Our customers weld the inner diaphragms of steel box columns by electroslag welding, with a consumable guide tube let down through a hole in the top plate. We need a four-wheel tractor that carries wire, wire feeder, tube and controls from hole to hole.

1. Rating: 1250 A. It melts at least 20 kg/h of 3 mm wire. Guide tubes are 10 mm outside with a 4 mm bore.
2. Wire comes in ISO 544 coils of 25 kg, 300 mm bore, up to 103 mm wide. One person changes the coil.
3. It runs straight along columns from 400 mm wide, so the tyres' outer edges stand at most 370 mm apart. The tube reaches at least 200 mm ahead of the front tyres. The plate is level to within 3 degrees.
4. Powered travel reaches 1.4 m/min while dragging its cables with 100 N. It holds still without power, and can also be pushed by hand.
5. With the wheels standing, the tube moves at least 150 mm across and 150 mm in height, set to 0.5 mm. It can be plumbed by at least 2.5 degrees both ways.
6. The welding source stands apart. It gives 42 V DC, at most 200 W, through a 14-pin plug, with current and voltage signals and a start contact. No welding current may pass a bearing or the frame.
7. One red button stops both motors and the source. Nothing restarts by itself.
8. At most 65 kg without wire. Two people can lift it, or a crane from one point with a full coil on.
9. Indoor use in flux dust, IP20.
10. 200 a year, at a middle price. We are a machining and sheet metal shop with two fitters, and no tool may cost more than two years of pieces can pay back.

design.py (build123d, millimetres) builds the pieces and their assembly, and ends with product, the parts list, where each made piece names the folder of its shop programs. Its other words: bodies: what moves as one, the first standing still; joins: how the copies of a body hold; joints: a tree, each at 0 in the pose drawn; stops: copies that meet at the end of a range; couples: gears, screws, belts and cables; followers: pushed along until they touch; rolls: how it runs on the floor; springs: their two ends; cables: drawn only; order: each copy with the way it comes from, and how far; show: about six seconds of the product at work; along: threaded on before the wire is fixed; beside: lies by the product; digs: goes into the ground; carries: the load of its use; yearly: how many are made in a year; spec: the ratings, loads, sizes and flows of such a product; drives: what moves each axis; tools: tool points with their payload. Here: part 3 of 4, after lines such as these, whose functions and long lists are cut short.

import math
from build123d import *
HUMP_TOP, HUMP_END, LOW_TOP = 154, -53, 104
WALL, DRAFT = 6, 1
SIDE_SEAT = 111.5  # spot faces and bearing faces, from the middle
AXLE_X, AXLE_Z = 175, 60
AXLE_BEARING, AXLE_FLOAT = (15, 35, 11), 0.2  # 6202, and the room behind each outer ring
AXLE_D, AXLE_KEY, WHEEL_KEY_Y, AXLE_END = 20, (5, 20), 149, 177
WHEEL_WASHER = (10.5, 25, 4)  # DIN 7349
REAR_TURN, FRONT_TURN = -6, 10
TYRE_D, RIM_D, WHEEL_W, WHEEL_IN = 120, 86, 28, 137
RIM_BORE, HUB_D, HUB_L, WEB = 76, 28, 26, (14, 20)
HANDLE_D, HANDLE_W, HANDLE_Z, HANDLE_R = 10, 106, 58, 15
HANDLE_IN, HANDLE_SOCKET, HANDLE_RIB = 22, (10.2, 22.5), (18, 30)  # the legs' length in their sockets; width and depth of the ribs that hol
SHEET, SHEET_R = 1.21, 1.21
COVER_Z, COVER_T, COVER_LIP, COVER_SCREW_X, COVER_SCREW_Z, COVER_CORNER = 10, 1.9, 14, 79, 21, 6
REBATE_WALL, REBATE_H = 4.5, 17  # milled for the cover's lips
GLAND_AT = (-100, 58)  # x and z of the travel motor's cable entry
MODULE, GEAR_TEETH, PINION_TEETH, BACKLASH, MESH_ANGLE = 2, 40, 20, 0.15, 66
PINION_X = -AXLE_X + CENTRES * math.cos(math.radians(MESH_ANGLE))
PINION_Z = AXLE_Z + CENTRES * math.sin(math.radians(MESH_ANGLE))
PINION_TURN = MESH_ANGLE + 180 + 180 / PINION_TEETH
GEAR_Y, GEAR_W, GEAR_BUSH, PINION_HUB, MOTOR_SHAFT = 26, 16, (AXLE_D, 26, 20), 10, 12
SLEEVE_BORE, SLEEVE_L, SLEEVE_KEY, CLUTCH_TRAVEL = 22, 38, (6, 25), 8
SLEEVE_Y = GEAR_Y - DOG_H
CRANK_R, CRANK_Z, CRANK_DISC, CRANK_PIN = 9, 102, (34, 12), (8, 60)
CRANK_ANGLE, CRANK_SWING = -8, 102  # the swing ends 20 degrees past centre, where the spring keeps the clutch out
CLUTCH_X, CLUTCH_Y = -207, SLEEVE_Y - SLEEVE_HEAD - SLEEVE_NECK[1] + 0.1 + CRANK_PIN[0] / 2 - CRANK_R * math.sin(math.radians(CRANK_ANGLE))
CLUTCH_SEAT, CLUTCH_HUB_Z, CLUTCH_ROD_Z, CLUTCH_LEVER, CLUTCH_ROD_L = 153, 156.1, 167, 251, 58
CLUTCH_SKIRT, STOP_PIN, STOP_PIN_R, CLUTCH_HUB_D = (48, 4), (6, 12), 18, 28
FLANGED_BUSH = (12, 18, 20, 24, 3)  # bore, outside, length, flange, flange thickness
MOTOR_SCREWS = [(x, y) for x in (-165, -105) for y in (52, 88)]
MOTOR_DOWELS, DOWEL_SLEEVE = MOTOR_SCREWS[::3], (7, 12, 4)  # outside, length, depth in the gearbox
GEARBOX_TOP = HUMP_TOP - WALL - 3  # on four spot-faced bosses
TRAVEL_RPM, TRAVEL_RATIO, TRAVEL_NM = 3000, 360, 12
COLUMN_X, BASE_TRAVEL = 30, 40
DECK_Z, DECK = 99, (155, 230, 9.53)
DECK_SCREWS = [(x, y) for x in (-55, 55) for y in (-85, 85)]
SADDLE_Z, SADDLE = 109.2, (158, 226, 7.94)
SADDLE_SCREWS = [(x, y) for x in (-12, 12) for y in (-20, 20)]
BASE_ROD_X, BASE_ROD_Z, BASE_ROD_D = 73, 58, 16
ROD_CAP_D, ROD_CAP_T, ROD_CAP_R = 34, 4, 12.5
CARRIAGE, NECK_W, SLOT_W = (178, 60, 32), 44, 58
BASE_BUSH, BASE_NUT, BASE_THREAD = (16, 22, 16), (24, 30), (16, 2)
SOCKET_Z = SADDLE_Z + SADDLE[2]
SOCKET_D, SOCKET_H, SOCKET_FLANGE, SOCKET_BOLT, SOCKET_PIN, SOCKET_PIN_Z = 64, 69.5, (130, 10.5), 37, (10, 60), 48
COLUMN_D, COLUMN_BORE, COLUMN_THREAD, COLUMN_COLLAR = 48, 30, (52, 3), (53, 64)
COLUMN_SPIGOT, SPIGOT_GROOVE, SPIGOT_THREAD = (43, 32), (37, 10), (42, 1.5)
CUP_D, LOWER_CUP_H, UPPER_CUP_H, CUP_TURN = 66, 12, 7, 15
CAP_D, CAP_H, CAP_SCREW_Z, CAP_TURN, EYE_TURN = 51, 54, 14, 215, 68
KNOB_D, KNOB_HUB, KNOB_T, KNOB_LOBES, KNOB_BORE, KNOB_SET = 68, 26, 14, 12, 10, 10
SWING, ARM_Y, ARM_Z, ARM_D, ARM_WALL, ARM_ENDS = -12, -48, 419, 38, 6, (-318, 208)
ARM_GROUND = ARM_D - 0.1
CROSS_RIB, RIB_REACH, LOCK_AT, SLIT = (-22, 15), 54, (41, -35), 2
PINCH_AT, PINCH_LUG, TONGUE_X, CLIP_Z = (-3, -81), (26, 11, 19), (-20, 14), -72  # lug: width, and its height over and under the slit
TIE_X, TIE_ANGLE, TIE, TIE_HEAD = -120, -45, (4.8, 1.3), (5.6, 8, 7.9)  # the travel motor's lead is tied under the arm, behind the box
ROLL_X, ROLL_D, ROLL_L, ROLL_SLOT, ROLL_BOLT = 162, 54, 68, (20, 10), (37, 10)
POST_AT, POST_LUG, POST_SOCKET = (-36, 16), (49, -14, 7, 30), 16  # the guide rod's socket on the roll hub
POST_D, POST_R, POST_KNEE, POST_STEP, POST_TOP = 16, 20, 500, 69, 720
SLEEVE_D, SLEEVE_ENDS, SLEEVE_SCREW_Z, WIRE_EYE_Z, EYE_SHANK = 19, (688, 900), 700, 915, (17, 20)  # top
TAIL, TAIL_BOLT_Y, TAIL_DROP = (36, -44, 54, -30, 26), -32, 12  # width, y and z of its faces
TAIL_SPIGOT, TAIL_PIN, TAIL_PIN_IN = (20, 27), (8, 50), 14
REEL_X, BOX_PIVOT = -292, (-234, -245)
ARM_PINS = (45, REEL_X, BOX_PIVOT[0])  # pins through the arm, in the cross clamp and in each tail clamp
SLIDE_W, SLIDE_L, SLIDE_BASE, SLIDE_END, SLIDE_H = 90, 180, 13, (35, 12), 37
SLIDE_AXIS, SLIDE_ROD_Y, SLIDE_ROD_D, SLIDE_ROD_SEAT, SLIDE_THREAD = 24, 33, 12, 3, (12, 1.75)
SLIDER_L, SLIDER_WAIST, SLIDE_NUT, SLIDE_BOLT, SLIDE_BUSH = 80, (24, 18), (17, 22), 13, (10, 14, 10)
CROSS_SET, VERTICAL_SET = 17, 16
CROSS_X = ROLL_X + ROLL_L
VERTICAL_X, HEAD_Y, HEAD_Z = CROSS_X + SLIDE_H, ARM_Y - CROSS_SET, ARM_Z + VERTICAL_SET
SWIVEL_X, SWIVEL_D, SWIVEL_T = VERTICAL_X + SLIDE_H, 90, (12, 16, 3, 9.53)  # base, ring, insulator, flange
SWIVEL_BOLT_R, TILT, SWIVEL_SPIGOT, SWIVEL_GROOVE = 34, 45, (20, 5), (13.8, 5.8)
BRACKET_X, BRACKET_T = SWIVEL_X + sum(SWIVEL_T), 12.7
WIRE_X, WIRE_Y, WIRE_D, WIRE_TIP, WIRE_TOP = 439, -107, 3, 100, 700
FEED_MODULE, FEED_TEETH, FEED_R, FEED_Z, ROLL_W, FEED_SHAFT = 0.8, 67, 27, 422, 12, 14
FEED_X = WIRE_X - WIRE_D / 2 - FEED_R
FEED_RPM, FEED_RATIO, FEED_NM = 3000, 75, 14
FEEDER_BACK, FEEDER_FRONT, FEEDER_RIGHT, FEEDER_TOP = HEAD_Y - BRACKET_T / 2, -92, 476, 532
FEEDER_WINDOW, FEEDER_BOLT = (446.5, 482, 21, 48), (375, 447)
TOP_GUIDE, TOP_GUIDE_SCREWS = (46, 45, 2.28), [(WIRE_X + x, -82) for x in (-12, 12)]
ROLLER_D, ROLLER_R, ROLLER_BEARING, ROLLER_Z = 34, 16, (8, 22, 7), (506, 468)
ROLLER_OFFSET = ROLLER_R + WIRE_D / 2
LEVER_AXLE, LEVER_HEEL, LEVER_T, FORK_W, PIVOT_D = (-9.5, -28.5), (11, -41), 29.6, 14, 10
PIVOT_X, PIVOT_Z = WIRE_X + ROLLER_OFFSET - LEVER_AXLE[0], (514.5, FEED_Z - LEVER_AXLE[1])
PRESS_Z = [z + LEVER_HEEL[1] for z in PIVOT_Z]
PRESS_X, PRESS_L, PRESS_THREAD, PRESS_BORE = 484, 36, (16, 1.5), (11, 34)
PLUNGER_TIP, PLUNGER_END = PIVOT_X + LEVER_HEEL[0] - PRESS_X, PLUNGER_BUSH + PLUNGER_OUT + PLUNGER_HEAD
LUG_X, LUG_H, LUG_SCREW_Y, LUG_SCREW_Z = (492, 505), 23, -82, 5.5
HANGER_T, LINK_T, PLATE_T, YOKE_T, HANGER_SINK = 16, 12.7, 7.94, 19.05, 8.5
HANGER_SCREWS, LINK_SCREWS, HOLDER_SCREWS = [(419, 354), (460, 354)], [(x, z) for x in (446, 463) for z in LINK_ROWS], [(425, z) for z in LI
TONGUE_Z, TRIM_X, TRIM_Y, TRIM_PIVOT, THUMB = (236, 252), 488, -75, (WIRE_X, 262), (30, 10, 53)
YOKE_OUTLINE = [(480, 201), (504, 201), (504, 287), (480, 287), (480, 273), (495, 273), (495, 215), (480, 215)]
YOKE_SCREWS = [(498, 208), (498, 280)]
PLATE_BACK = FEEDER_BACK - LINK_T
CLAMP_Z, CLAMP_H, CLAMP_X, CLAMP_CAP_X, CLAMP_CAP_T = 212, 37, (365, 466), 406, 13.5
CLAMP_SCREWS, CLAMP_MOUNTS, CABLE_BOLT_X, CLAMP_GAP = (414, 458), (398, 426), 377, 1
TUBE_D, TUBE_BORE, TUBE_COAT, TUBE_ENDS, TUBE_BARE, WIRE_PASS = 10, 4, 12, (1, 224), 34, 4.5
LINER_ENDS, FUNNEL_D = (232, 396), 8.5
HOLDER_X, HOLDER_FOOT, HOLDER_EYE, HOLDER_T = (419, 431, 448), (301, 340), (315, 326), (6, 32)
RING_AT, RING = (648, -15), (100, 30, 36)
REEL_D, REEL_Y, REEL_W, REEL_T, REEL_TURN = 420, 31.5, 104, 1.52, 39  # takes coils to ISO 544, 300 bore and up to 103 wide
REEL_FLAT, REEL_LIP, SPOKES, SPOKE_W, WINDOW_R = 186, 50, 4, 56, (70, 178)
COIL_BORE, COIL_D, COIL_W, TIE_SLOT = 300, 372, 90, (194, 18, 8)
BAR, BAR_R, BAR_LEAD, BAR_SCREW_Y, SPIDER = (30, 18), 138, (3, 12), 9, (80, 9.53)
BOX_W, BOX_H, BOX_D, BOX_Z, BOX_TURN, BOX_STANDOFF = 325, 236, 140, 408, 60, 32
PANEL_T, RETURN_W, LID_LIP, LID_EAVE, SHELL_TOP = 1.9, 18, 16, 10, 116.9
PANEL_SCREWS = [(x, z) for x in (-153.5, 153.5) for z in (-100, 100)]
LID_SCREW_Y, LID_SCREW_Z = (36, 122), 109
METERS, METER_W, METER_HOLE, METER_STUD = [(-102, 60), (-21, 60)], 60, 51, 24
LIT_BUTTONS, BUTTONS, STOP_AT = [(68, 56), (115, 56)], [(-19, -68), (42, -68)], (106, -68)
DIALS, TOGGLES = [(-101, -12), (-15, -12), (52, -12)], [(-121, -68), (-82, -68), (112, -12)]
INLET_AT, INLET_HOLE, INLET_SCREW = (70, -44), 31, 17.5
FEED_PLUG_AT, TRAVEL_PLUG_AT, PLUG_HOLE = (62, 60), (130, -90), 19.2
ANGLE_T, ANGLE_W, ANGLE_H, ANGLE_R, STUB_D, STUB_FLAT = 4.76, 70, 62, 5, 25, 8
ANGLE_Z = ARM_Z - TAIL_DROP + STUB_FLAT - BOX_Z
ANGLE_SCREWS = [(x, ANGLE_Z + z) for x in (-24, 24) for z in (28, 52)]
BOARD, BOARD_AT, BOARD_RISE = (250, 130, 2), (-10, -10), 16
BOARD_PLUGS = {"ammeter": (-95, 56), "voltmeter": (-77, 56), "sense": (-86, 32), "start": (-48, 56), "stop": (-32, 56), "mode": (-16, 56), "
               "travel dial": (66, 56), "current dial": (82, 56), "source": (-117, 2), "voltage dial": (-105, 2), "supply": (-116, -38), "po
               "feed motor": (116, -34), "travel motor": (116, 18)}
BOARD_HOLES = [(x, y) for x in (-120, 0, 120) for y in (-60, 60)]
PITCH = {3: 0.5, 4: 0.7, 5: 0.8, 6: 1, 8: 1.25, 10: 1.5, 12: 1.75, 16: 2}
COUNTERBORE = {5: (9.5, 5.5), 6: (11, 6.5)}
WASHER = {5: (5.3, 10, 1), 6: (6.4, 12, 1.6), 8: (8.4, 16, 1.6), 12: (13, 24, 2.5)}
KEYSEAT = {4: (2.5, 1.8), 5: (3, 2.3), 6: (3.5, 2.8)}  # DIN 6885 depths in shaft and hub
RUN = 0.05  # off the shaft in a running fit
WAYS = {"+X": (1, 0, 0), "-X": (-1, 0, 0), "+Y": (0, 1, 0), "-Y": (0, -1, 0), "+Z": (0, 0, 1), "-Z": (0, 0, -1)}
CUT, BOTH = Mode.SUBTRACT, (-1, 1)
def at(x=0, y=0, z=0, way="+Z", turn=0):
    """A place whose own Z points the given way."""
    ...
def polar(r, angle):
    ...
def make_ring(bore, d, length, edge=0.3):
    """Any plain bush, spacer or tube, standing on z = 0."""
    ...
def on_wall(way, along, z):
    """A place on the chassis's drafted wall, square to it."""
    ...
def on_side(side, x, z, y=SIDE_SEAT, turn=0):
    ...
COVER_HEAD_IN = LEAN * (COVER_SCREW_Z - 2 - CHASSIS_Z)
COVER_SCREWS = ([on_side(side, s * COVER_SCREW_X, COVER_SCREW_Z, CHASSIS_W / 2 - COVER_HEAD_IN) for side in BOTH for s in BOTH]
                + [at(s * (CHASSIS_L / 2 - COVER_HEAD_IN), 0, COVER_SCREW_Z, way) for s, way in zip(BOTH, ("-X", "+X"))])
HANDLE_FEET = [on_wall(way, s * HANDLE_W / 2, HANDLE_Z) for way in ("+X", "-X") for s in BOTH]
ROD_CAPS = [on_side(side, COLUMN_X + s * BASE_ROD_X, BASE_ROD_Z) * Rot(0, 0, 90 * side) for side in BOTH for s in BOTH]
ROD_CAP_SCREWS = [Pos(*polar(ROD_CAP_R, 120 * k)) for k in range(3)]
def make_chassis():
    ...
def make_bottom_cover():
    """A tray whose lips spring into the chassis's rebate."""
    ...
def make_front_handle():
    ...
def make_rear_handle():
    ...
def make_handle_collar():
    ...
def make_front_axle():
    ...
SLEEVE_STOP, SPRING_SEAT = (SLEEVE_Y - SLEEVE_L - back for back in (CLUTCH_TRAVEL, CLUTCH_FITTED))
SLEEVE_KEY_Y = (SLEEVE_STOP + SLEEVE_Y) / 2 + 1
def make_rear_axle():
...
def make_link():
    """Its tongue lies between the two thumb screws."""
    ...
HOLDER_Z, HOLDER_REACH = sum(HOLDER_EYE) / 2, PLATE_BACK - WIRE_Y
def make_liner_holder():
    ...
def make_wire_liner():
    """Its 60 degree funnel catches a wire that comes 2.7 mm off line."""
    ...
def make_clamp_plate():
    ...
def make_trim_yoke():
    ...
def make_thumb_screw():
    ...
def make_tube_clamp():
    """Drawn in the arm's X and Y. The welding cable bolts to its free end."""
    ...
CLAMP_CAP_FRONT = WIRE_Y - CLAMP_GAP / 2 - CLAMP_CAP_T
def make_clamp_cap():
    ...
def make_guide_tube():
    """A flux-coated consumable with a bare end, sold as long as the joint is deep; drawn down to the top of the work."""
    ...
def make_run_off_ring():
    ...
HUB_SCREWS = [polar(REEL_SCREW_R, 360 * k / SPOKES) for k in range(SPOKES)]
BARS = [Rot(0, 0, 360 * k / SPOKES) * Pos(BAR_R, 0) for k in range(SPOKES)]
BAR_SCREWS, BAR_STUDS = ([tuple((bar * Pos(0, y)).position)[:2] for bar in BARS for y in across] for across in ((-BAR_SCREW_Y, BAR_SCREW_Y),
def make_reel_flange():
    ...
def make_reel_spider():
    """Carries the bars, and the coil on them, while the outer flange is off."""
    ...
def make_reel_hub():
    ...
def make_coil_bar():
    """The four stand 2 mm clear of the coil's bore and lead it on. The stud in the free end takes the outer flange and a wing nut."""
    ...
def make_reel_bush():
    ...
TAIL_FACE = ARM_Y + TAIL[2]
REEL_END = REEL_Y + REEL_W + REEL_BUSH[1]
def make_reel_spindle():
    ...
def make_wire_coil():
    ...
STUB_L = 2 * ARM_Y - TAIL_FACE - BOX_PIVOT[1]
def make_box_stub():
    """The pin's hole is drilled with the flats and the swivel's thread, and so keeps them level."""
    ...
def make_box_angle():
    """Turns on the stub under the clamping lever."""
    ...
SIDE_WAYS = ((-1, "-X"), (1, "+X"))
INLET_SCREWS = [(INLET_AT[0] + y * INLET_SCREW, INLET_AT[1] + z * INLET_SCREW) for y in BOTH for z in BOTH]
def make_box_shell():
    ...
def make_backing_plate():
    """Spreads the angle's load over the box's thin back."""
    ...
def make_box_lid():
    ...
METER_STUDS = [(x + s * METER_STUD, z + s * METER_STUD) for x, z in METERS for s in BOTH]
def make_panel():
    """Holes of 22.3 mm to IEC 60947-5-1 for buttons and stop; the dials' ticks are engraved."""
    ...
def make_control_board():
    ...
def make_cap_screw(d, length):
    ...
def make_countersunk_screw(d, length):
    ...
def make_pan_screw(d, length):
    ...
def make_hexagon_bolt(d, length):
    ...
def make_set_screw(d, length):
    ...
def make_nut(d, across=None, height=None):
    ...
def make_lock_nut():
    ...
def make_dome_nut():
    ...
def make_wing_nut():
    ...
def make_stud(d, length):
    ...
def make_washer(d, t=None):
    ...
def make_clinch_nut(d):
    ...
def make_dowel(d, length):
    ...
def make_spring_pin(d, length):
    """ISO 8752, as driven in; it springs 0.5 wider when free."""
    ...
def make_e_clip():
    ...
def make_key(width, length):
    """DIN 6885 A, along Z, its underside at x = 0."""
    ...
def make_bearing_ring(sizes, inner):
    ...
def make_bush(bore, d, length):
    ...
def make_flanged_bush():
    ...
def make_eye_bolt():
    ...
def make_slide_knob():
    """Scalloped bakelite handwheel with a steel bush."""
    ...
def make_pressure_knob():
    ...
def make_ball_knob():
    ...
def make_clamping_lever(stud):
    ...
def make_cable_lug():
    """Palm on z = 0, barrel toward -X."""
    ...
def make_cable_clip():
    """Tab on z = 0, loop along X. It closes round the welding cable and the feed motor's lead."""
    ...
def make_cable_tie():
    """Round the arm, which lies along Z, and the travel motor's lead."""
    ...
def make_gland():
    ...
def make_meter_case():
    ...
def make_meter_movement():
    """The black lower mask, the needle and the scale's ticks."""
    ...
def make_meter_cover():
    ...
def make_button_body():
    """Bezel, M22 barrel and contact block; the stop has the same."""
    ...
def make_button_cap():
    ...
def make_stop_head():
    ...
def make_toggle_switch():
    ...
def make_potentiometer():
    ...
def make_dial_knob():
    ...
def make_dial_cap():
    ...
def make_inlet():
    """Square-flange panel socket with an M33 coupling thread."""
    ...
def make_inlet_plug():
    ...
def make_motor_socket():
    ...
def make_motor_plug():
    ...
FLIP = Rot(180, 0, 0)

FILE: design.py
REAR, FRONT = at(-AXLE_X, 0, AXLE_Z, "+Y", REAR_TURN), at(AXLE_X, 0, AXLE_Z, "+Y", FRONT_TURN)
AXLE_ENDS = [axle_place * end for axle_place in (REAR, FRONT) for end in (FLIP, Location())]
GEAR = at(-AXLE_X, GEAR_Y + GEAR_W, AXLE_Z, "-Y", MESH_ANGLE)
PINION = at(PINION_X, GEAR_Y + GEAR_W, PINION_Z, "-Y", PINION_TURN)
CLUTCH = at(CLUTCH_X, CLUTCH_Y, turn=CRANK_ANGLE)
CLUTCH_ROD = CLUTCH * Rot(0, 0, CLUTCH_LEVER) * at(FLANGED_BUSH[0] / 2 - 1.5, 0, CLUTCH_ROD_Z, "+X")
BASE_SCREW, COLUMN = at(COLUMN_X, 0, BASE_ROD_Z, "-Y"), at(COLUMN_X)
CAP = at(COLUMN_X, 0, CAP_Z, turn=CAP_TURN)
CUP = at(COLUMN_X, 0, SOCKET_Z + SOCKET_H, turn=CUP_TURN)
ARM = at(COLUMN_X, turn=SWING)
ROLL = ARM * at(ROLL_X, ARM_Y, ARM_Z, "+X")
POST = ARM * at(ROLL_X + POST_AT[1], ARM_Y + POST_AT[0])
CROSS, VERTICAL = ARM * at(CROSS_X, ARM_Y, ARM_Z, "-Y"), ARM * at(VERTICAL_X, HEAD_Y, ARM_Z)
SLIDES = (CROSS, VERTICAL)
SLIDE_ENDS = [slide * end * Pos(0, 0, SLIDE_L / 2) for slide in SLIDES for end in (FLIP, Location())]
SLIDERS = (CROSS * Pos(0, 0, CROSS_SET), VERTICAL * Pos(0, 0, VERTICAL_SET))
KNOBS = [BASE_SCREW * Pos(0, 0, BASE_KNOB_Y)] + [place * Pos(SLIDE_AXIS, 0, SLIDE_KNOB_Z) for place in (CROSS, VERTICAL, VERTICAL * FLIP)]
SWIVEL = ARM * at(SWIVEL_X, HEAD_Y, HEAD_Z, "+X")
FEED = ARM * at(FEED_X, MOTOR_FACE, FEED_Z, "-Y")
FEEDER = ARM * at(0, FEEDER_BACK, 0, "-Y")
LEVERS = [ARM * at(PIVOT_X, WIRE_Y, z, "-Y") for z in PIVOT_Z]
ROLLERS = [ARM * at(WIRE_X - ROLLER_OFFSET, WIRE_Y, z, "-Y") for z in ROLLER_Z] + [lever * Pos(*LEVER_AXLE) for lever in LEVERS]
PRESSES = [ARM * at(PRESS_X, WIRE_Y, z, "+X") for z in PRESS_Z]
WIRE = ARM * at(WIRE_X, WIRE_Y)
CLIP, ARM_TIE = ARM * at(0, -CLIP_SEAT, ARM_Z + CLIP_Z, "-Y"), ARM * at(TIE_X, ARM_Y, ARM_Z, "+X")
LUG = ARM * at(CABLE_BOLT_X, WIRE_Y + CLAMP_GAP / 2, CLAMP_Z, "-Y")
TAILS = (ARM * at(REEL_X, ARM_Y, ARM_Z), ARM * at(BOX_PIVOT[0], ARM_Y, ARM_Z, turn=180))
SPINDLE = ARM * at(REEL_X, 0, ARM_Z - TAIL_DROP, "+Y")
REEL = SPINDLE * at(z=REEL_Y, turn=-REEL_TURN)
REEL_SIDES = (REEL * FLIP, REEL * Pos(0, 0, REEL_W))
BAR_CORNER = Vector(BAR_R + BAR[1] / 2, BAR[0] / 2)
COIL_SAG = (COIL_BORE / 2 - BAR_CORNER.length) / math.cos(math.pi / SPOKES - math.atan2(BAR_CORNER.Y, BAR_CORNER.X))
COIL = REEL * Pos(*polar(COIL_SAG - 0.05, 180 - 180 / SPOKES))  # hangs on the two upper bars
HOLDER = FEEDER * Pos(0, 0, LINK_T)
COLLARS = [slide * Pos(SLIDE_AXIS, 0) * end for slide in SLIDES for end in (FLIP, Location())]
BOX = ARM * at(*BOX_PIVOT, BOX_Z, turn=BOX_TURN) * Pos(0, -BOX_STANDOFF - BOX_D)
PANEL = BOX * at(way="-Y")
INLET = BOX * at(-BOX_W / 2, *INLET_AT, "-X")
MOTOR_SOCKETS = (BOX * at(*FEED_PLUG_AT, -BOX_H / 2, "-Z"), BOX * at(TRAVEL_PLUG_AT[0], BOX_D, TRAVEL_PLUG_AT[1], "+Y"))
PCB = BOX * at(BOARD_AT[0], BOX_D - BOARD_RISE, BOARD_AT[1], "-Y")
LID_SCREWS = [BOX * at(s * BOX_W / 2, y, LID_SCREW_Z, way) for s, way in SIDE_WAYS for y in LID_SCREW_Y]


def spread(piece, places, z=0):
    """Copies of a piece, each z along its place's axis."""
    return [place * Pos(0, 0, z) * piece for place in places]


def behind(places, depth):
    return [place * at(z=-depth, way="-Z") for place in places]


def on(place, spots):
    return [place * Pos(*spot) for spot in spots]


if __name__ == "__main__":
    assembly = Compound(children=[
        Location() * make_chassis(),  # Chassis-1
        Location() * make_bottom_cover(),  # Bottom cover-1
        *spread(make_clinch_nut(4), behind(COVER_SCREWS, REBATE_WALL - COVER_HEAD_IN + COVER_T)),  # Cover nut
        *spread(make_pan_screw(4, 10), COVER_SCREWS),  # Cover screw
        on_wall("+X", 0, HANDLE_Z) * make_front_handle(),  # Front handle-1
        on_wall("-X", 0, HANDLE_Z) * make_rear_handle(),  # Rear handle-1
        *spread(make_handle_collar(), HANDLE_FEET),  # Handle collar
        *spread(make_washer(6), behind(HANDLE_FEET, HANDLE_RIB[1])),  # Handle washer

        *spread(make_cap_screw(6, 16), behind(HANDLE_FEET, HANDLE_RIB[1] + WASHER[6][2])),  # Handle screw
        on_side(1, *GLAND_AT) * make_gland(),  # Gland-1
        Location() * make_travel_motor(),  # Travel motor-1
        *spread(make_dowel_sleeve(), on(Location(), MOTOR_DOWELS), GEARBOX_TOP - DOWEL_SLEEVE[2]),  # Dowel sleeve
        *spread(make_washer(5), on(Location(), MOTOR_SCREWS), HUMP_TOP),  # Travel motor washer
        *spread(make_pan_screw(5, 25), on(Location(), MOTOR_SCREWS), HUMP_TOP + WASHER[5][2]),  # Travel motor screw
        PINION * make_travel_output(),  # Travel output shaft-1
        PINION * make_pinion(),  # Pinion-1
        PINION * at(-14, 0, GEAR_W + PINION_HUB / 2, "-X") * make_set_screw(5, 8),  # Pinion set screw-1
        REAR * make_rear_axle(),  # Rear axle-1
        FRONT * make_front_axle(),  # Front axle-1
        GEAR * make_axle_gear(),  # Axle gear-1
        GEAR * Pos(0, 0, GEAR_W - GEAR_BUSH[2]) * make_bush(*GEAR_BUSH),  # Gear bush-1
        REAR * Pos(0, 0, SLEEVE_Y) * make_dog_sleeve(),  # Dog sleeve-1
        REAR * Pos(0, 0, SPRING_SEAT) * make_clutch_spring(),  # Clutch spring-1
        REAR * Pos(SLEEVE_BORE / 2 - KEYSEAT[6][0], 0, SLEEVE_KEY_Y) * make_key(*SLEEVE_KEY),  # Feather key-1
        REAR * Pos(0, 0, GEAR_Y + GEAR_BUSH[2] + 0.2) * make_set_collar(),  # Set collar-1
        REAR * at((AXLE_D - RUN) / 2 + 6, 0, GEAR_Y + GEAR_BUSH[2] + 5.2, "+X") * make_set_screw(5, 6),  # Collar set screw-1
        *spread(make_bearing_ring(AXLE_BEARING, True), AXLE_ENDS, SIDE_SEAT - AXLE_BEARING[2]),  # Axle bearing inner ring
        *spread(make_bearing_ring(AXLE_BEARING, False), AXLE_ENDS, SIDE_SEAT - AXLE_BEARING[2]),  # Axle bearing outer ring
        *spread(make_wheel_spacer(), AXLE_ENDS, SIDE_SEAT),  # Wheel spacer
        *spread(make_key(*AXLE_KEY), [end * Pos(AXLE_BEARING[0] / 2 - KEYSEAT[5][0], 0) for end in AXLE_ENDS], WHEEL_KEY_Y),  # Wheel key
        *spread(make_wheel(), AXLE_ENDS, WHEEL_IN),  # Wheel
        *spread(make_tyre(), AXLE_ENDS, WHEEL_IN),  # Tyre
        *spread(make_ring(*WHEEL_WASHER, 0), AXLE_ENDS, WHEEL_IN + HUB_L),  # Wheel washer
        *spread(make_dome_nut(), AXLE_ENDS, WHEEL_IN + HUB_L + WHEEL_WASHER[2]),  # Wheel nut
        *spread(make_flanged_bush(), [CLUTCH * Pos(0, 0, CLUTCH_SEAT), *[on_side(side, COLUMN_X, BASE_ROD_Z) for side in BOTH]]),  # Flanged bush
        CLUTCH * Pos(0, 0, CRANK_Z) * make_clutch_shaft(),  # Clutch shaft-1
        CLUTCH * Pos(CRANK_R, 0, CRANK_Z + CRANK_DISC[1] - CRANK_PIN[1]) * make_dowel(*CRANK_PIN),  # Crank pin-1
        CLUTCH * at(z=CLUTCH_HUB_Z, turn=CLUTCH_LEVER) * make_clutch_hub(),  # Clutch hub-1
        at(CLUTCH_X + STOP_PIN_R, CLUTCH_Y, HUMP_TOP - WALL) * make_dowel(*STOP_PIN),  # Lever stop pin-1
        CLUTCH_ROD * make_clutch_rod(),  # Clutch rod-1
        CLUTCH_ROD * Pos(0, 0, CLUTCH_ROD_L - 12) * make_ball_knob(),  # Ball knob-1

        *spread(make_base_rod(), on(BASE_SCREW, [(s * BASE_ROD_X, 0) for s in BOTH])),  # Base rod
        *spread(make_rod_cap(), ROD_CAPS),  # Rod cap
        *spread(make_pan_screw(5, 12), ROD_CAPS, ROD_CAP_T),  # Rod screw
        *spread(make_pan_screw(3, 10), [cap * screw for cap in ROD_CAPS for screw in ROD_CAP_SCREWS], ROD_CAP_T),  # Rod cap screw
        BASE_SCREW * make_base_screw(),  # Base screw-1
        at(COLUMN_X, BASE_KNOB_Y, BASE_ROD_Z, "+Y") * make_e_clip(),  # Base screw clip-1
        *spread(make_slide_knob(), KNOBS),  # Slide knob
        *spread(make_set_screw(5, 6), [knob * at(10, 0, KNOB_SET, "+X") for knob in KNOBS]),  # Knob set screw
        COLUMN * Pos(0, 0, BASE_ROD_Z) * make_base_carriage(),  # Base carriage-1
        *spread(make_bush(*BASE_BUSH), [on_side(side, COLUMN_X + s * BASE_ROD_X, BASE_ROD_Z, CARRIAGE[1] / 2) for side in BOTH for s in BOTH], -BASE_BUSH[2]),  # Carriage bush
        BASE_SCREW * Pos(0, 0, CARRIAGE[1] / 2 - BASE_NUT[1]) * make_base_nut(),  # Base nut-1
        COLUMN * Pos(0, 0, DECK_Z) * make_deck_plate(),  # Deck plate-1
        *spread(make_countersunk_screw(5, 16), on(COLUMN, DECK_SCREWS), DECK_Z + DECK[2]),  # Deck screw
        COLUMN * Pos(0, 0, SADDLE_Z) * make_saddle_plate(),  # Saddle plate-1
        *spread(make_countersunk_screw(6, 20), on(COLUMN, SADDLE_SCREWS), SOCKET_Z),  # Saddle screw
        COLUMN * Pos(0, 0, SOCKET_Z) * make_column_socket(),  # Column socket-1
        *spread(make_washer(8), on(COLUMN, SOCKET_BOLTS), SOCKET_Z + SOCKET_FLANGE[1]),  # Socket washer
        *spread(make_cap_screw(8, 20), on(COLUMN, SOCKET_BOLTS), SOCKET_Z + SOCKET_FLANGE[1] + WASHER[8][2]),  # Socket screw
        COLUMN * at(-SOCKET_PIN[1] / 2, 0, SOCKET_Z + SOCKET_PIN_Z, "+X") * make_spring_pin(*SOCKET_PIN),  # Column pin-1
        COLUMN * Pos(0, 0, SOCKET_Z) * make_column(),  # Column-1
        CUP * make_lower_cup(),  # Lower cup-1
        COLUMN * Pos(0, 0, SPRING_Z) * make_lift_spring(),  # Lift spring-1
        COLUMN * Pos(0, 0, SPRING_TOP) * make_upper_cup(),  # Upper cup-1
        CAP * make_column_cap(),  # Column cap-1
        CAP * at(SPIGOT_GROOVE[0] / 2 + 8, 0, CAP_SCREW_Z, "+X") * make_cap_screw(6, 8),  # Column cap screw-1
        COLUMN * at(z=CAP_Z + CAP_H, turn=EYE_TURN) * make_eye_bolt(),  # Eye bolt-1

        ARM * Pos(0, 0, ARM_Z) * make_cross_clamp(),  # Cross clamp-1
        ARM * at(LOCK_SEAT, LOCK_AT[0], ARM_Z + LOCK_AT[1], "+X", 20) * make_clamping_lever(40),  # Column lock lever-1
        ARM * Pos(*PINCH_AT, ARM_Z + PINCH_LUG[1]) * make_hexagon_bolt(8, 30),  # Arm pinch bolt-1
        CLIP * make_cable_clip(),  # Cable clip-1
        ARM * at(0, -CLIP_SEAT - 2, ARM_Z + CLIP_Z, "-Y") * make_pan_screw(5, 8),  # Clip screw-1
        ARM * at(0, ARM_Y, ARM_Z, "+X") * make_arm(),  # Arm-1
        ARM * at(ARM_ENDS[0], ARM_Y, ARM_Z, "+X") * make_arm_plug(),  # Arm plug-1
        ARM_TIE * make_cable_tie(),  # Cable tie-1
        ARM * at(ROLL_STOP_X, ARM_Y + ARM_GROUND / 2, ARM_Z, "+Y") * make_cap_screw(6, 6),  # Roll stop screw-1
        ROLL * make_roll_hub(),  # Roll hub-1
        ROLL * at(*ROLL_BOLT, ROLL_SLOT[0] / 2, "+Y") * make_cap_screw(8, 20),  # Roll pinch screw-1
        POST * make_guide_rod(),  # Guide rod-1
        ROLL * at(POST_AT[0], POST_LUG[2] - POST_SOCKET / 2, 0, "-Z") * make_set_screw(5, 8),  # Guide rod set screw-1
        POST * Pos(POST_STEP, 0, SLEEVE_ENDS[0]) * make_guide_sleeve(),  # Guide sleeve-1
        POST * at(POST_STEP - SLEEVE_D / 2, 0, SLEEVE_SCREW_Z, "-X") * make_cap_screw(5, 8),  # Guide sleeve screw-1
        POST * Pos(POST_STEP, 0, SLEEVE_ENDS[1]) * make_wire_eye(),  # Wire eye-1
        POST * at(POST_STEP - SLEEVE_D / 2, 0, EYE_SCREW_Z, "-X") * make_pan_screw(4, 10),  # Eye screw-1
        *spread(make_tail_clamp(), TAILS),  # Tail clamp
        *spread(make_cap_screw(8, 45), [tail * Pos(0, TAIL_BOLT_Y) for tail in TAILS], TAIL[4]),  # Tail screw
        *spread(make_spring_pin(*TAIL_PIN), [tail * Pos(0, TAIL[2] - TAIL_PIN_IN) for tail in TAILS] + [ARM * Pos(x, ARM_Y, ARM_Z) for x in ARM_PINS], TAIL[4] - 1 - TAIL_PIN[1]),  # Tail pin

        *spread(make_slide_base(), SLIDES),  # Slide base
        *spread(make_cap_screw(6, 20), [slide * at(SLIDE_BASE, y, z, "+X") for slide in SLIDES for y, z in SLIDE_BOLTS], -COUNTERBORE[6][1]),  # Slide base screw
        *spread(make_slide_end(), SLIDE_ENDS),  # Slide end
        *spread(make_bush(*SLIDE_BUSH), [end * Pos(SLIDE_AXIS, 0) for end in SLIDE_ENDS]),  # Slide bush
        *spread(make_cap_screw(5, 16), [place for end in SLIDE_ENDS for place in on(end, END_SCREWS)], SLIDE_END[1] - COUNTERBORE[5][1]),  # Slide end screw
        *spread(make_slide_rod(), [slide * Pos(SLIDE_AXIS, s * SLIDE_ROD_Y) for slide in SLIDES for s in BOTH]),  # Slide rod
        *spread(make_slider(), SLIDERS),  # Slider
        *spread(make_slide_nut(), [slider * Pos(SLIDE_AXIS, 0) for slider in SLIDERS], NUT_Z),  # Slide nut
        CROSS * Pos(SLIDE_AXIS, 0) * make_cross_screw(),  # Cross screw-1
        VERTICAL * Pos(SLIDE_AXIS, 0) * make_vertical_screw(),  # Vertical screw-1
        *spread(make_thrust_collar(), COLLARS, SLIDE_SHOULDER),  # Thrust collar
        SWIVEL * make_swivel_base(),  # Swivel base-1
        *spread(make_cap_screw(6, 16), on(SWIVEL, SLIDE_BOLTS), SWIVEL_T[0] - COUNTERBORE[6][1]),  # Swivel base screw
        *spread(make_hexagon_bolt(8, 50), [SWIVEL * at(*p, SWIVEL_GROOVE[1], "-Z", 30) for p in SWIVEL_BOLTS]),  # Swivel bolt
        SWIVEL * Pos(0, 0, SWIVEL_T[0]) * make_swivel_ring(),  # Swivel ring-1
        SWIVEL * Pos(0, 0, sum(SWIVEL_T[:2])) * make_insulating_disc(),  # Insulating disc-1
        SWIVEL * Pos(0, 0, sum(SWIVEL_T[:3])) * make_bracket_flange(),  # Bracket flange-1
        *spread(make_bolt_sleeve(), on(SWIVEL, SWIVEL_BOLTS), sum(SWIVEL_T)),  # Bolt sleeve
        *spread(make_washer(8), on(SWIVEL, SWIVEL_BOLTS), sum(SWIVEL_T) + 2),  # Swivel washer
        *spread(make_nut(8), on(SWIVEL, SWIVEL_BOLTS), sum(SWIVEL_T) + 2 + WASHER[8][2]),  # Swivel nut

        FEEDER * Pos(0, 0, FEEDER_BACK - MOTOR_FACE) * make_bracket_plate(),  # Bracket plate-1
        FEED * make_feed_motor(),  # Feed motor-1
        FEED * make_feed_output(),  # Feed output shaft-1
        *spread(make_countersunk_screw(5, 25), on(FEED, FEED_SCREWS), BRACKET_T),  # Feed motor screw
        FEED * Pos(0, 0, ROLL_BACK) * make_feed_roll_bush(),  # Feed roll bush-1
        FEED * Pos(0, 0, ROLL_BACK + ROLL_W / 2) * make_feed_roll(),  # Feed roll-1
        FEED * Pos(0, 0, ROLL_BACK + ROLL_W) * make_roll_cap(),  # Roll cap-1
        FEED * Pos(0, 0, ROLL_BACK + ROLL_W + 5) * make_pan_screw(5, 16),  # Roll screw-1
        FEEDER * Pos(FEED_X, FEED_Z) * make_nose_sleeve(),  # Nose sleeve-1
        FEEDER * make_feeder_body(),  # Feeder body-1
        ARM * Pos(0, 0, FEEDER_TOP) * make_top_guide(),  # Top guide-1
        *spread(make_pan_screw(4, 10), on(ARM, TOP_GUIDE_SCREWS), FEEDER_TOP + TOP_GUIDE[2]),  # Top guide screw
        FEEDER * at(*FEEDER_BOLT, FEEDER_T / 2 + 1, "+Y") * make_washer(8),  # Feeder washer-1
        FEEDER * at(*FEEDER_BOLT, FEEDER_T / 2 + 1, "+Y") * Pos(0, 0, WASHER[8][2]) * make_hexagon_bolt(8, 50),  # Feeder pinch bolt-1
        *spread(make_roller(), ROLLERS),  # Roller
        *spread(make_bearing_ring(ROLLER_BEARING, True), ROLLERS, -ROLLER_BEARING[2] / 2),  # Roller bearing inner ring
        *spread(make_bearing_ring(ROLLER_BEARING, False), ROLLERS, -ROLLER_BEARING[2] / 2),  # Roller bearing outer ring
        *spread(make_stud_spacer(), ROLLERS[:2], WIRE_Y - FEEDER_FRONT),  # Stud spacer
        *spread(make_roller_stud(), ROLLERS[:2], WIRE_Y - FEEDER_FRONT),  # Roller stud
        *spread(make_pressure_lever(), LEVERS),  # Pressure lever
        *spread(make_lever_pivot(), LEVERS, WIRE_Y - FEEDER_FRONT),  # Lever pivot
        *spread(make_dowel(ROLLER_BEARING[0], 30), ROLLERS[2:], -LEVER_T / 2),  # Roller pin
        *spread(make_fork_spacer(), [roller * end for roller in ROLLERS[2:] for end in (FLIP, Location())], ROLLER_BEARING[2] / 2),  # Fork spacer
        *spread(make_pressure_lug(), [ARM * Pos(0, 0, z) for z in PRESS_Z]),  # Pressure lug
        *spread(make_cap_screw(5, 35), [ARM * at(LUG_X[1], LUG_SCREW_Y, z, "+X") for z in LUG_SCREWS], -COUNTERBORE[5][1]),  # Lug screw
        *spread(make_pressure_screw(), PRESSES),  # Pressure screw
        *spread(make_plunger(), PRESSES),  # Plunger
        *spread(make_plunger_bush(), PRESSES),  # Plunger bush
        *spread(make_pressure_spring(), PRESSES, PLUNGER_END),  # Pressure spring
        *spread(make_pressure_knob(), PRESSES, PRESS_L),  # Pressure knob
        FEEDER * Pos(0, 0, -HANGER_T) * make_hanger(),  # Hanger-1
        *spread(make_cap_screw(6, 40), on(FEEDER, HANGER_SCREWS), FEEDER_T - HANGER_SINK),  # Hanger screw
        FEEDER * make_link(),  # Link-1
        *spread(make_countersunk_screw(6, 40), on(FEEDER, LINK_SCREWS), LINK_T),  # Link screw
        *spread(make_washer(6), behind(on(FEEDER, HANGER_SCREWS + LINK_SCREWS), HANGER_T)),  # Hanger washer
        *spread(make_nut(6), behind(on(FEEDER, HANGER_SCREWS + LINK_SCREWS), HANGER_T + WASHER[6][2])),  # Hanger nut
        HOLDER * make_liner_holder(),  # Liner holder-1
        *spread(make_pan_screw(5, 16), on(HOLDER, HOLDER_SCREWS), HOLDER_T[0]),  # Holder screw
        HOLDER * Pos(WIRE_X, HOLDER_Z, HOLDER_REACH + TUBE_D / 2 + 4) * make_set_screw(4, 4),  # Liner set screw-1
        FEEDER * Pos(0, 0, LINK_T) * make_clamp_plate(),  # Clamp plate-1
        FEEDER * at(*TRIM_PIVOT, 0, "-Z") * make_hexagon_bolt(8, 20),  # Trim pivot bolt-1
        FEEDER * Pos(0, 0, LINK_T - YOKE_T) * make_trim_yoke(),  # Trim yoke-1
        *spread(make_cap_screw(5, 25), behind(on(FEEDER, YOKE_SCREWS), YOKE_T - LINK_T)),  # Yoke screw
        *spread(make_thumb_screw(), [ARM * at(TRIM_X, TRIM_Y, z, way) for z, way in zip(TONGUE_Z, ("-Z", "+Z"))]),  # Thumb screw
        ARM * Pos(0, 0, CLAMP_Z) * make_tube_clamp(),  # Tube clamp-1
        *spread(make_cap_screw(6, 16), [ARM * at(x, PLATE_BACK, CLAMP_Z, "+Y") for x in CLAMP_MOUNTS]),  # Clamp mount screw
        ARM * Pos(0, 0, CLAMP_Z) * make_clamp_cap(),  # Clamp cap-1
        *spread(make_cap_screw(6, 20), [ARM * at(x, CLAMP_CAP_FRONT, CLAMP_Z, "-Y") for x in CLAMP_SCREWS], -COUNTERBORE[6][1]),  # Clamp screw
        LUG * make_cable_lug(),  # Cable lug-1
        LUG * at(-36, 0, 5, "-X") * make_ring(22, 23.6, 18, 0),  # Lug sleeve-1
        LUG * Pos(0, 0, 5) * make_washer(12),  # Lug washer-1
        LUG * Pos(0, 0, 5 + WASHER[12][2]) * make_hexagon_bolt(12, 20),  # Lug bolt-1
        WIRE * Pos(0, 0, TUBE_ENDS[0]) * make_guide_tube(),  # Guide tube-1
        WIRE * Pos(0, 0, LINER_ENDS[0]) * make_wire_liner(),  # Wire liner-1
        WIRE * Pos(0, 0, WIRE_TIP) * make_dowel(WIRE_D, WIRE_TOP - WIRE_TIP),  # Welding wire-1
        at(*RING_AT, turn=235) * make_run_off_ring(),  # Run-off ring-1

        SPINDLE * Pos(0, 0, TAIL_FACE) * make_reel_spindle(),  # Reel spindle-1
        *spread(make_reel_flange(), REEL_SIDES),  # Reel flange
        REEL_SIDES[0] * Pos(0, 0, REEL_T) * make_reel_spider(),  # Reel spider-1
        REEL * make_reel_hub(),  # Reel hub-1
        *spread(make_reel_bush(), REEL_SIDES),  # Reel bush
        *spread(make_coil_bar(), [REEL * bar for bar in BARS]),  # Coil bar
        *spread(make_pan_screw(5, 25), on(REEL_SIDES[0], HUB_SCREWS + BAR_SCREWS), REEL_T + SPIDER[1]),  # Reel screw
        *spread(make_stud(6, 25), on(REEL_SIDES[1], BAR_STUDS), 11),  # Reel stud
        *spread(make_wing_nut(), on(REEL_SIDES[1], BAR_STUDS), REEL_T),  # Reel wing nut
        COIL * make_wire_coil(),  # Wire coil-1
        SPINDLE * Pos(0, 0, REEL_END) * make_washer(12),  # Drag washer-1
        SPINDLE * Pos(0, 0, REEL_END + WASHER[12][2]) * make_washer(12, 0.5),  # Wave washer-1
        SPINDLE * Pos(0, 0, REEL_END + WASHER[12][2] + 0.6) * make_lock_nut(),  # Reel nut-1

        ARM * at(BOX_PIVOT[0], BOX_PIVOT[1] + STUB_L, ARM_Z - TAIL_DROP, "-Y", 90) * make_box_stub(),  # Box stub-1
        BOX * Pos(0, BOX_D, ANGLE_Z) * make_box_angle(),  # Box angle-1
        BOX * at(0, BOX_D + BOX_STANDOFF, ANGLE_Z + ANGLE_T, turn=90) * make_clamping_lever(20),  # Box lock lever-1
        *spread(make_pan_screw(5, 12), [BOX * at(x, BOX_D, z, "+Y") for x, z in ANGLE_SCREWS], ANGLE_T),  # Angle screw
        BOX * at(0, BOX_D - SHEET, 0, "-Y") * make_backing_plate(),  # Backing plate-1
        BOX * make_box_shell(),  # Box shell-1
        BOX * make_box_lid(),  # Box lid-1
        *spread(make_pan_screw(4, 6), LID_SCREWS, SHEET),  # Lid screw
        *spread(make_clinch_nut(4), behind(LID_SCREWS, SHEET) + behind(on(PANEL, PANEL_SCREWS), PANEL_T + SHEET)),  # Box nut
        *spread(make_ring(3, 4.2, BOARD_RISE, 0), on(PCB, BOARD_HOLES), -BOARD_RISE),  # Standoff
        PCB * make_control_board(),  # Control board-1

        *spread(make_pan_screw(3, 8), on(PCB, BOARD_HOLES), BOARD[2]),  # Board screw
        INLET * make_inlet(),  # Inlet-1
        *spread(make_pan_screw(3, 8), [BOX * at(-BOX_W / 2, *p, "-X") for p in INLET_SCREWS], 3),  # Inlet screw
        *spread(make_nut(3), [BOX * at(-BOX_W / 2, *p, "+X") for p in INLET_SCREWS], SHEET),  # Inlet nut
        INLET * make_inlet_plug(),  # Inlet plug-1
        *spread(make_motor_socket(), MOTOR_SOCKETS),  # Motor socket
        *spread(make_nut(19, 22, 3), behind(MOTOR_SOCKETS, SHEET)),  # Motor socket nut
        *spread(make_motor_plug(), MOTOR_SOCKETS),  # Motor plug
        PANEL * make_panel(),  # Panel-1
        *spread(make_pan_screw(4, 8), on(PANEL, PANEL_SCREWS)),  # Panel screw
        *spread(make_meter_case(), on(PANEL, METERS)),  # Meter case
        *spread(make_meter_movement(), on(PANEL, METERS)),  # Meter movement
        *spread(make_meter_cover(), on(PANEL, METERS)),  # Meter cover
        *spread(make_nut(3), behind(on(PANEL, METER_STUDS), PANEL_T)),  # Meter nut
        *spread(make_button_body(), on(PANEL, LIT_BUTTONS + BUTTONS)),  # Button body
        *spread(make_button_cap(), on(PANEL, [LIT_BUTTONS[0], BUTTONS[0]])),  # Green cap
        *spread(make_button_cap(), on(PANEL, [LIT_BUTTONS[1], BUTTONS[1]])),  # Red cap
        PANEL * Pos(*STOP_AT) * make_button_body(),  # Stop body-1
        PANEL * Pos(*STOP_AT) * make_stop_head(),  # Stop head-1
        *spread(make_nut(22, 26, 6), behind(on(PANEL, LIT_BUTTONS + BUTTONS + [STOP_AT]), PANEL_T)),  # Button nut
        *spread(make_toggle_switch(), on(PANEL, TOGGLES), -PANEL_T),  # Toggle switch
        *spread(make_nut(12, 14, 2.5), on(PANEL, TOGGLES)),  # Toggle nut
        *spread(make_potentiometer(), on(PANEL, DIALS), -PANEL_T),  # Potentiometer
        *spread(make_nut(8, 11, 2.2), on(PANEL, DIALS)),  # Potentiometer nut
        *spread(make_dial_knob(), on(PANEL, DIALS), 0.5),  # Dial knob
        *spread(make_dial_cap(), on(PANEL, DIALS), 0.5),  # Dial cap
    ])


# ======== The product ========

def point(place, x=0, y=0, z=0):
    return [round(v, 3) for v in (place * Pos(x, y, z)).position]


def heading(place, x=0, y=0, z=1):
    return [round(v, 6) for v in ((place * Pos(x, y, z)).position - place.position).normalized()]


def of(name, first=1, last=None):
    return [f"{name}-{n}" for n in range(first, (last or first) + 1)]


def one(*names):
    return [f"{name}-1" for name in names]


def thread(male, d, start, end, pitch=None):
    """start and end are points, or heights on the piece's Z."""
    start, end = ([0, 0, p] if isinstance(p, (int, float)) else list(p) for p in (start, end))
    return {"male": male, "d": d, "pitch": pitch or PITCH[d], "from": start, "to": end}


def made(material, finish, *threads, **more):
    return {"material": material, "finish": finish, **({"threads": list(threads)} if threads else {}), **more}


def unit(name, material, finish, grams, *threads, **more):
    return {"bought": name, "grams": grams, **made(material, finish, *threads, **more)}


def put(names, place, way="+Z", travel=60):
    return {"put": names, "from": heading(place, *WAYS[way]), "travel": travel}


def group(name, first, *steps):
    return {"group": name, "steps": [{"put": first}, *steps]}


def joint(name, kind, parent, child, place, span=None, way="+Z", **more):
    return {"name": name, "type": kind, "on": parent, "moves": child, "at": point(place), "axis": heading(place, *WAYS[way]), **({"range": span} if span else {}), **more}


def slide_joints(name, parent, child, place, span, pitch, **more):
    """A hand slide and the screw that moves and holds it."""
    return [joint(name, "slide", parent, child, place, span, **more), joint(f"{name} knob", "hinge", parent, f"{name} screw", place, [-360 * end / pitch for end in span[::-1]], **more)]


def cable(d, finish, *stations):
    """A cable through (body, point) stations; a third item fixes its direction there."""
    points = [Vector(s[1]) for s in stations]
    ways = [((points[min(k + 1, len(points) - 1)] - p).normalized() if k < len(points) - 1 else Vector()) + ((p - points[k - 1]).normalized() if k else Vector()) for k, p in enumerate(points)]
    return {"d": d, "finish": finish, "through": [[s[0], list(s[1]), list(s[2]) if len(s) > 2 else [round(v, 4) for v in way.normalized()]] for s, way in zip(stations, ways)]}


def loom(d, plug, place, z, beside=0):
    """A lead inside the box, from the back of a part to its plug on the board."""
    x, y = BOARD_PLUGS[plug]
    return cable(d, "grey plastic", ("box", point(place, beside, 0, z), heading(place, z=-1)), ("box", point(PCB, x + beside, y, BOARD[2]), heading(PCB, z=-1)))


WORLD = Location()
ALUMINIUM, CAST, STEEL, SHAFT, FREE, MILD, BRONZE = "aluminium 6061-T6", "aluminium A356", "steel DC01", "steel C45", "free-cutting steel 11SMnPb30", "mild steel S235", "phosphor bronze"
STRONG, LAMINATE = "structural steel S355", "phenolic laminate"
RED, BLACK, BLUE, BLACKENED, ZINC = "#c42a1c paint", "#1b1b1d paint", "#46658f paint", "blackened steel", "zinc steel"
TRAVEL_UNIT = f"double worm gear motor, permanent magnet, 42 V DC 60 W, {TRAVEL_RPM} rpm, {TRAVEL_RATIO}:1, {TRAVEL_NM} N m"
FEED_UNIT = f"wire feed gear motor, permanent magnet, 42 V DC 100 W, {FEED_RPM} rpm, {FEED_RATIO}:1, {FEED_NM} N m"
METER_UNIT, DIAL_UNIT = "moving-coil panel meter 60 x 60 (1500 A on a 75 mV shunt; 100 V)", "skirted push-on knob 38 mm with aluminium cap, 6 mm knurled shaft"
BUTTON_UNIT = "industrial push button 22 mm, momentary, flush, 1 NO + 1 NC, 12 V lamp"
STOP_UNIT = "red mushroom stop button, 40 mm, latching, turn to release, 2 NC, 10 A"
AXLE_THREADS = [thread(True, 10, s * (WHEEL_IN + HUB_L + 1), s * AXLE_END) for s in BOTH]

MADE = {
    "Chassis": made(CAST, RED), "Bottom cover": made(STEEL, BLACK), "Front handle": made(STRONG, "chrome"), "Rear handle": made(STRONG, "chrome"), "Handle collar": made(MILD, "chrome"),
    "Pinion": made(SHAFT, BLACKENED), "Axle gear": made(SHAFT, BLACKENED), "Dog sleeve": made(SHAFT, BLACKENED), "Set collar": made(FREE, BLACKENED),
    "Clutch spring": made("spring steel", BLACKENED), "Dowel sleeve": made(FREE, BLACKENED),
    "Rear axle": made(SHAFT, BLACKENED, *AXLE_THREADS), "Front axle": made(SHAFT, BLACKENED, *AXLE_THREADS),
    "Wheel spacer": made(FREE, BLACKENED), "Wheel": made(CAST, "aluminium"), "Tyre": made("rubber NR", "black rubber"),
    "Clutch shaft": made(FREE, BLACKENED), "Clutch hub": made(FREE, ZINC, thread(False, 8, (CLUTCH_HUB_D / 2, 0, CLUTCH_ROD_Z - CLUTCH_HUB_Z), (6, 0, CLUTCH_ROD_Z - CLUTCH_HUB_Z))),
    "Clutch rod": made(FREE, ZINC, thread(True, 8, 0, 12), thread(True, 8, CLUTCH_ROD_L - 14, CLUTCH_ROD_L)),
    "Base rod": made(SHAFT, BLACKENED), "Rod cap": made(FREE, BLACKENED), "Base carriage": made(ALUMINIUM, "aluminium"),
    "Base screw": made(FREE, BLACKENED, thread(True, BASE_THREAD[0], -BASE_SHOULDER, BASE_SHOULDER)), "Base nut": made(BRONZE, "bronze", thread(False, BASE_THREAD[0], 0, BASE_NUT[1])),
    "Deck plate": made("aluminium 5052-H32", RED), "Saddle plate": made(MILD, RED), "Column socket": made("cast iron", RED),
    "Column": made(MILD, "chrome", thread(True, COLUMN_THREAD[0], SOCKET_H + 1, COLLAR_Z - SOCKET_Z - 5.5, COLUMN_THREAD[1]),
                   thread(True, SPIGOT_THREAD[0], *[CAP_Z - SOCKET_Z + z for z in (GROOVE_ENDS[1], COLUMN_SPIGOT[1])], SPIGOT_THREAD[1])),
    "Lower cup": made(FREE, "chrome", thread(False, COLUMN_THREAD[0], 0, LOWER_CUP_H, COLUMN_THREAD[1])), "Upper cup": made(FREE, "chrome"), "Lift spring": made("spring steel", ZINC),
    "Column cap": made(FREE, "chrome", thread(False, SPIGOT_THREAD[0], GROOVE_ENDS[1] - 0.5, COLUMN_SPIGOT[1] + 2.5, SPIGOT_THREAD[1])),
    "Cross clamp": made(CAST, BLACK), "Arm": made(MILD, "chrome"), "Roll hub": made(ALUMINIUM, BLACK),
    "Guide rod": made(MILD, "nickel"), "Guide sleeve": made(MILD, "chrome"), "Wire eye": made("acetal (POM)", "black plastic"),
    "Tail clamp": made(ALUMINIUM, BLACK), "Thrust collar": made(SHAFT, BLACKENED),
    "Slide base": made(ALUMINIUM, BLACK), "Slide end": made(ALUMINIUM, BLACK), "Slide rod": made(SHAFT, BLACKENED), "Slider": made("cast iron", BLACKENED),
    "Slide nut": made(BRONZE, "bronze", thread(False, SLIDE_THREAD[0], 0, SLIDE_NUT[1])),
    **{name: made(FREE, BLACKENED, thread(True, SLIDE_THREAD[0], -SLIDE_SHOULDER, SLIDE_SHOULDER)) for name in ("Cross screw", "Vertical screw")},
    "Swivel base": made(ALUMINIUM, BLACK), "Swivel ring": made(ALUMINIUM, BLACK), "Insulating disc": made(LAMINATE, "black plastic"), "Bolt sleeve": made(LAMINATE, "black plastic"),
    "Bracket flange": made(MILD, BLACK), "Bracket plate": made(MILD, BLACK), "Feed roll": made("alloy steel 42CrMo4", "#8a6a3c steel"), "Roll cap": made("acetal (POM)", "#e6d3a3 plastic"),
    "Feed roll bush": made(LAMINATE, "#8a5a2c plastic"), "Nose sleeve": made(LAMINATE, "black plastic"), "Top guide": made(STEEL, BLACKENED),
    "Feeder body": made(ALUMINIUM, BLACK, *[thread(False, 8, (*p, FEEDER_T), (*p, 0)) for p in FEEDER_STUDS]),
    "Roller": made(SHAFT, BLACKENED), "Stud spacer": made(FREE, BLACKENED), "Fork spacer": made(FREE, BLACKENED),
    "Roller stud": made(FREE, ZINC, thread(True, 8, -2.5, -14)), "Lever pivot": made(FREE, ZINC, thread(True, 8, -2.5, -14)), "Pressure lever": made(ALUMINIUM, BLACK),
    "Pressure lug": made(MILD, BLACKENED, thread(False, PRESS_THREAD[0], (LUG_X[1], WIRE_Y, 0), (LUG_X[0], WIRE_Y, 0), PRESS_THREAD[1])),
    "Pressure screw": made(FREE, ZINC, thread(True, PRESS_THREAD[0], 0, PRESS_L, PRESS_THREAD[1]), thread(True, 8, PRESS_L + 2.5, PRESS_L + 12)),
    "Plunger": made(FREE, ZINC), "Plunger bush": made(BRONZE, "bronze"), "Pressure spring": made("spring steel", BLACKENED),
    "Hanger": made(LAMINATE, "black plastic"), "Link": made(MILD, BLACK), "Liner holder": made(ALUMINIUM, BLACK), "Wire liner": made(LAMINATE, "black plastic"), "Clamp plate": made(MILD, BLACK),
    "Trim yoke": made("aluminium 5052-H32", BLACK, *[thread(False, 8, (TRIM_X, YOKE_OUTLINE[a][1], YOKE_T - TRIM_Y + PLATE_BACK), (TRIM_X, YOKE_OUTLINE[b][1], YOKE_T - TRIM_Y + PLATE_BACK)) for a, b in ((0, 7), (3, 4))]),
    "Thumb screw": made(FREE, ZINC, thread(True, 8, 0, THUMB[2] - 13.5)),
    "Tube clamp": made("brass C360", "brass"), "Clamp cap": made("brass C360", "brass"), "Run-off ring": made("brass C360", "brass"),
    "Reel spindle": made(FREE, ZINC, thread(True, 12, REEL_END + 2.5 - TAIL_FACE, REEL_END + 21 - TAIL_FACE)),
    "Reel flange": made(STEEL, "nickel"), "Reel spider": made("aluminium 5052-H32", "aluminium"), "Reel hub": made(ALUMINIUM, "aluminium"), "Reel bush": made("acetal (POM)", "white plastic"), "Coil bar": made(ALUMINIUM, "aluminium"),
    "Box stub": made(FREE, ZINC), "Box angle": made(MILD, BLACK), "Backing plate": made("aluminium 5052-H32", "aluminium"), "Box shell": made(STEEL, BLUE), "Box lid": made(STEEL, BLUE),
    "Panel": made("aluminium 5052-H32", "#b9b39c paint"), "Control board": made("FR4", "green"),
}

STANDARD = {
    "CLINCH M4": ["Cover nut", "Box nut"], "STANDOFF M3x16": ["Standoff"], "GLAND M16": ["Gland"],
    "ISO7045 M3x8": ["Board screw", "Inlet screw"], "ISO7045 M3x10": ["Rod cap screw"], "ISO7045 M4x6": ["Lid screw"], "ISO7045 M4x8": ["Panel screw"],
    "ISO7045 M4x10": ["Cover screw", "Eye screw", "Top guide screw"], "ISO7045 M5x8": ["Clip screw"], "ISO7045 M5x12": ["Angle screw", "Rod screw"], "ISO7045 M5x16": ["Roll screw", "Holder screw"],
    "ISO7045 M5x25": ["Travel motor screw", "Reel screw"],
    "ISO4762 M5x8": ["Guide sleeve screw"], "ISO4762 M5x16": ["Slide end screw"], "ISO4762 M5x25": ["Yoke screw"], "ISO4762 M5x35": ["Lug screw"], "ISO4762 M6x6": ["Roll stop screw"],
    "ISO4762 M6x8": ["Column cap screw"], "ISO4762 M6x16": ["Handle screw", "Swivel base screw", "Clamp mount screw"], "ISO4762 M6x20": ["Slide base screw", "Clamp screw"], "ISO4762 M6x40": ["Hanger screw"],
    "ISO4762 M8x20": ["Socket screw", "Roll pinch screw"], "ISO4762 M8x45": ["Tail screw"],
    "ISO10642 M5x16": ["Deck screw"], "ISO10642 M5x25": ["Feed motor screw"], "ISO10642 M6x20": ["Saddle screw"], "ISO10642 M6x40": ["Link screw"],
    "ISO4017 M8x20": ["Trim pivot bolt"], "ISO4017 M8x30": ["Arm pinch bolt"], "ISO4017 M8x50": ["Feeder pinch bolt", "Swivel bolt"], "ISO4017 M12x20": ["Lug bolt"],
    "ISO4026 M4x4": ["Liner set screw"], "ISO4026 M5x6": ["Knob set screw", "Collar set screw"], "ISO4026 M5x8": ["Pinion set screw", "Guide rod set screw"], "ROD M6x25": ["Reel stud"],
    "ISO4032 M3": ["Inlet nut", "Meter nut"], "ISO4032 M6": ["Hanger nut"], "ISO4032 M8": ["Swivel nut"], "ISO7040 M12": ["Reel nut"], "DIN1587 M10": ["Wheel nut"], "DIN315 M6": ["Reel wing nut"],
    "ISO7089 M5": ["Travel motor washer"], "ISO7089 M6": ["Handle washer", "Hanger washer"], "ISO7089 M8": ["Socket washer", "Swivel washer", "Feeder washer"], "ISO7089 M12": ["Lug washer", "Drag washer"],
    "DIN137 M12": ["Wave washer"], "DIN6799 9": ["Base screw clip"], "ISO2338 6x12": ["Lever stop pin"], "ISO2338 8x30": ["Roller pin"], "ISO2338 8x60": ["Crank pin"],
    "BEARING 6202-2RS": ["Axle bearing inner ring", "Axle bearing outer ring"], "BEARING 608-2RS": ["Roller bearing inner ring", "Roller bearing outer ring"],
}
BRIGHT = ("Socket screw", "Column cap screw", "Guide sleeve screw", "Cover screw", "Rod cap screw", "Travel motor screw", "Panel screw", "Lid screw")

UNITS = {
    "Travel motor": unit(TRAVEL_UNIT, "steel", BLACK, 3000, *[thread(False, 5, (*p, GEARBOX_TOP - DOWEL_SLEEVE[2] * (p in MOTOR_DOWELS)), (*p, GEARBOX_TOP - 18)) for p in MOTOR_SCREWS]),
    "Travel output shaft": unit(TRAVEL_UNIT, "steel", "steel", 50),
    "Feed motor": unit(FEED_UNIT, "steel", BLACK, 3200, *[thread(False, 5, (*p, 0), (*p, -15)) for p in FEED_SCREWS]),
    "Feed output shaft": unit(FEED_UNIT, "steel", "steel", 110, thread(False, 5, ROLL_BACK + ROLL_W - 0.5, ROLL_BACK + ROLL_W - 14.5)),
    "Gear bush": unit("sintered bush 20 x 26 x 20", "sintered bronze", "bronze", 28), "Carriage bush": unit("sintered bush 16 x 22 x 16", "sintered bronze", "bronze", 19),
    "Slide bush": unit("sintered bush 10 x 14 x 10", "sintered bronze", "bronze", 5), "Flanged bush": unit("flanged sintered bush 12 x 18 x 20", "sintered bronze", "bronze", 23),
    "Wheel washer": unit("heavy washer DIN 7349, 10.5 x 25 x 4", "steel", ZINC, 12), "Arm plug": unit("ribbed push-in plug for a 26 mm bore, flange 32", "TPE", "black rubber", 6),
    "Column pin": unit("slotted spring pin ISO 8752 10 x 60, heavy duty", "spring steel", BLACKENED, 22), "Tail pin": unit("slotted spring pin ISO 8752 8 x 50, heavy duty", "spring steel", BLACKENED, 11),
    "Feather key": unit("feather key 6 x 6 x 25, round ends", SHAFT, "steel", 7), "Wheel key": unit("sunk key 5 x 5 x 20, round ends", SHAFT, "steel", 4),
    "Ball knob": unit("ball knob 25, M8, DIN 319", "bakelite", "black plastic", 10, thread(False, 8, 0, 12)),
    "Slide knob": unit("scalloped handwheel 68 mm, bakelite, steel bush 10 mm with M5 cross hole", "bakelite", "black plastic", 90, thread(False, 5, (10, 0, KNOB_SET), (5, 0, KNOB_SET))),
    "Pressure knob": unit("six-lobe knob 48 mm, bakelite, M8 bush", "bakelite", "black plastic", 40, thread(False, 8, 0, 13)),
    "Eye bolt": unit("eye bolt DIN580 M12, 340 kg, steel C15E, zinc-plated", "forged steel C15E", ZINC, 163, thread(True, 12, 0, -20.5)),
    "Column lock lever": unit("adjustable clamping lever M10 x 40, lever 78 mm, zinc", "zinc", BLACK, 148, thread(True, 10, 0, -40)),
    "Box lock lever": unit("adjustable clamping lever M10 x 20, lever 78 mm, zinc", "zinc", BLACK, 137, thread(True, 10, 0, -20)),
    "Cable tie": unit("black nylon cable tie, 4.8 wide, for bundles to 50 mm", "PA66", "black plastic", 1.45),
    "Cable clip": unit("cushioned P-clip 28 mm, M5", "steel", "black rubber", 16), "Cable lug": unit("copper cable lug 120 mm2, M12, crimped", "copper", "copper", 95),
    "Lug sleeve": unit("heat-shrink sleeve, glue-lined", "TPE", "black rubber", 1), "Guide tube": unit("consumable guide tube 10 x 4, flux-coated to 12", "steel", "#a8977c paint", 130),
    "Welding wire": unit("copper-coated welding wire 3 mm", "steel", "copper", 33), "Wire coil": unit("coil of 3 mm welding wire, 300 mm bore, 90 mm wide, part used", "steel", "copper", 20000, prop=True),
    "Inlet": unit("circular flange socket, shell 28, 14 pins, 10 A", "zinc", "nickel", 60, thread(True, 33, 3, 18, 1.5)),
    "Inlet plug": unit("circular cable plug, shell 28, 14 pins, 10 A, keyed", "zinc", "nickel", 130, thread(False, 33, 6, 18, 1.5)),
    "Motor socket": unit("panel socket GX20, 3 pins, 10 A", "zinc", "nickel", 20, thread(True, 19, 0, -13, 1), thread(True, 20, 2, 9, 1)),
    "Motor socket nut": unit("panel nut M19 x 1", "brass", "nickel", 4, thread(False, 19, 0, 3, 1)),
    "Motor plug": unit("cable plug GX20, 3 pins, 10 A, keyed", "zinc", "black plastic", 35, thread(False, 20, 3, 9, 1)),
    "Meter case": unit(METER_UNIT, "ABS", "white plastic", 45, *[thread(True, 3, (s * METER_STUD, s * METER_STUD, 0), (s * METER_STUD, s * METER_STUD, -10)) for s in BOTH]),
    "Meter movement": unit(METER_UNIT, "ABS", "black plastic", 10), "Meter cover": unit(METER_UNIT, "acrylic", "clear", 10),
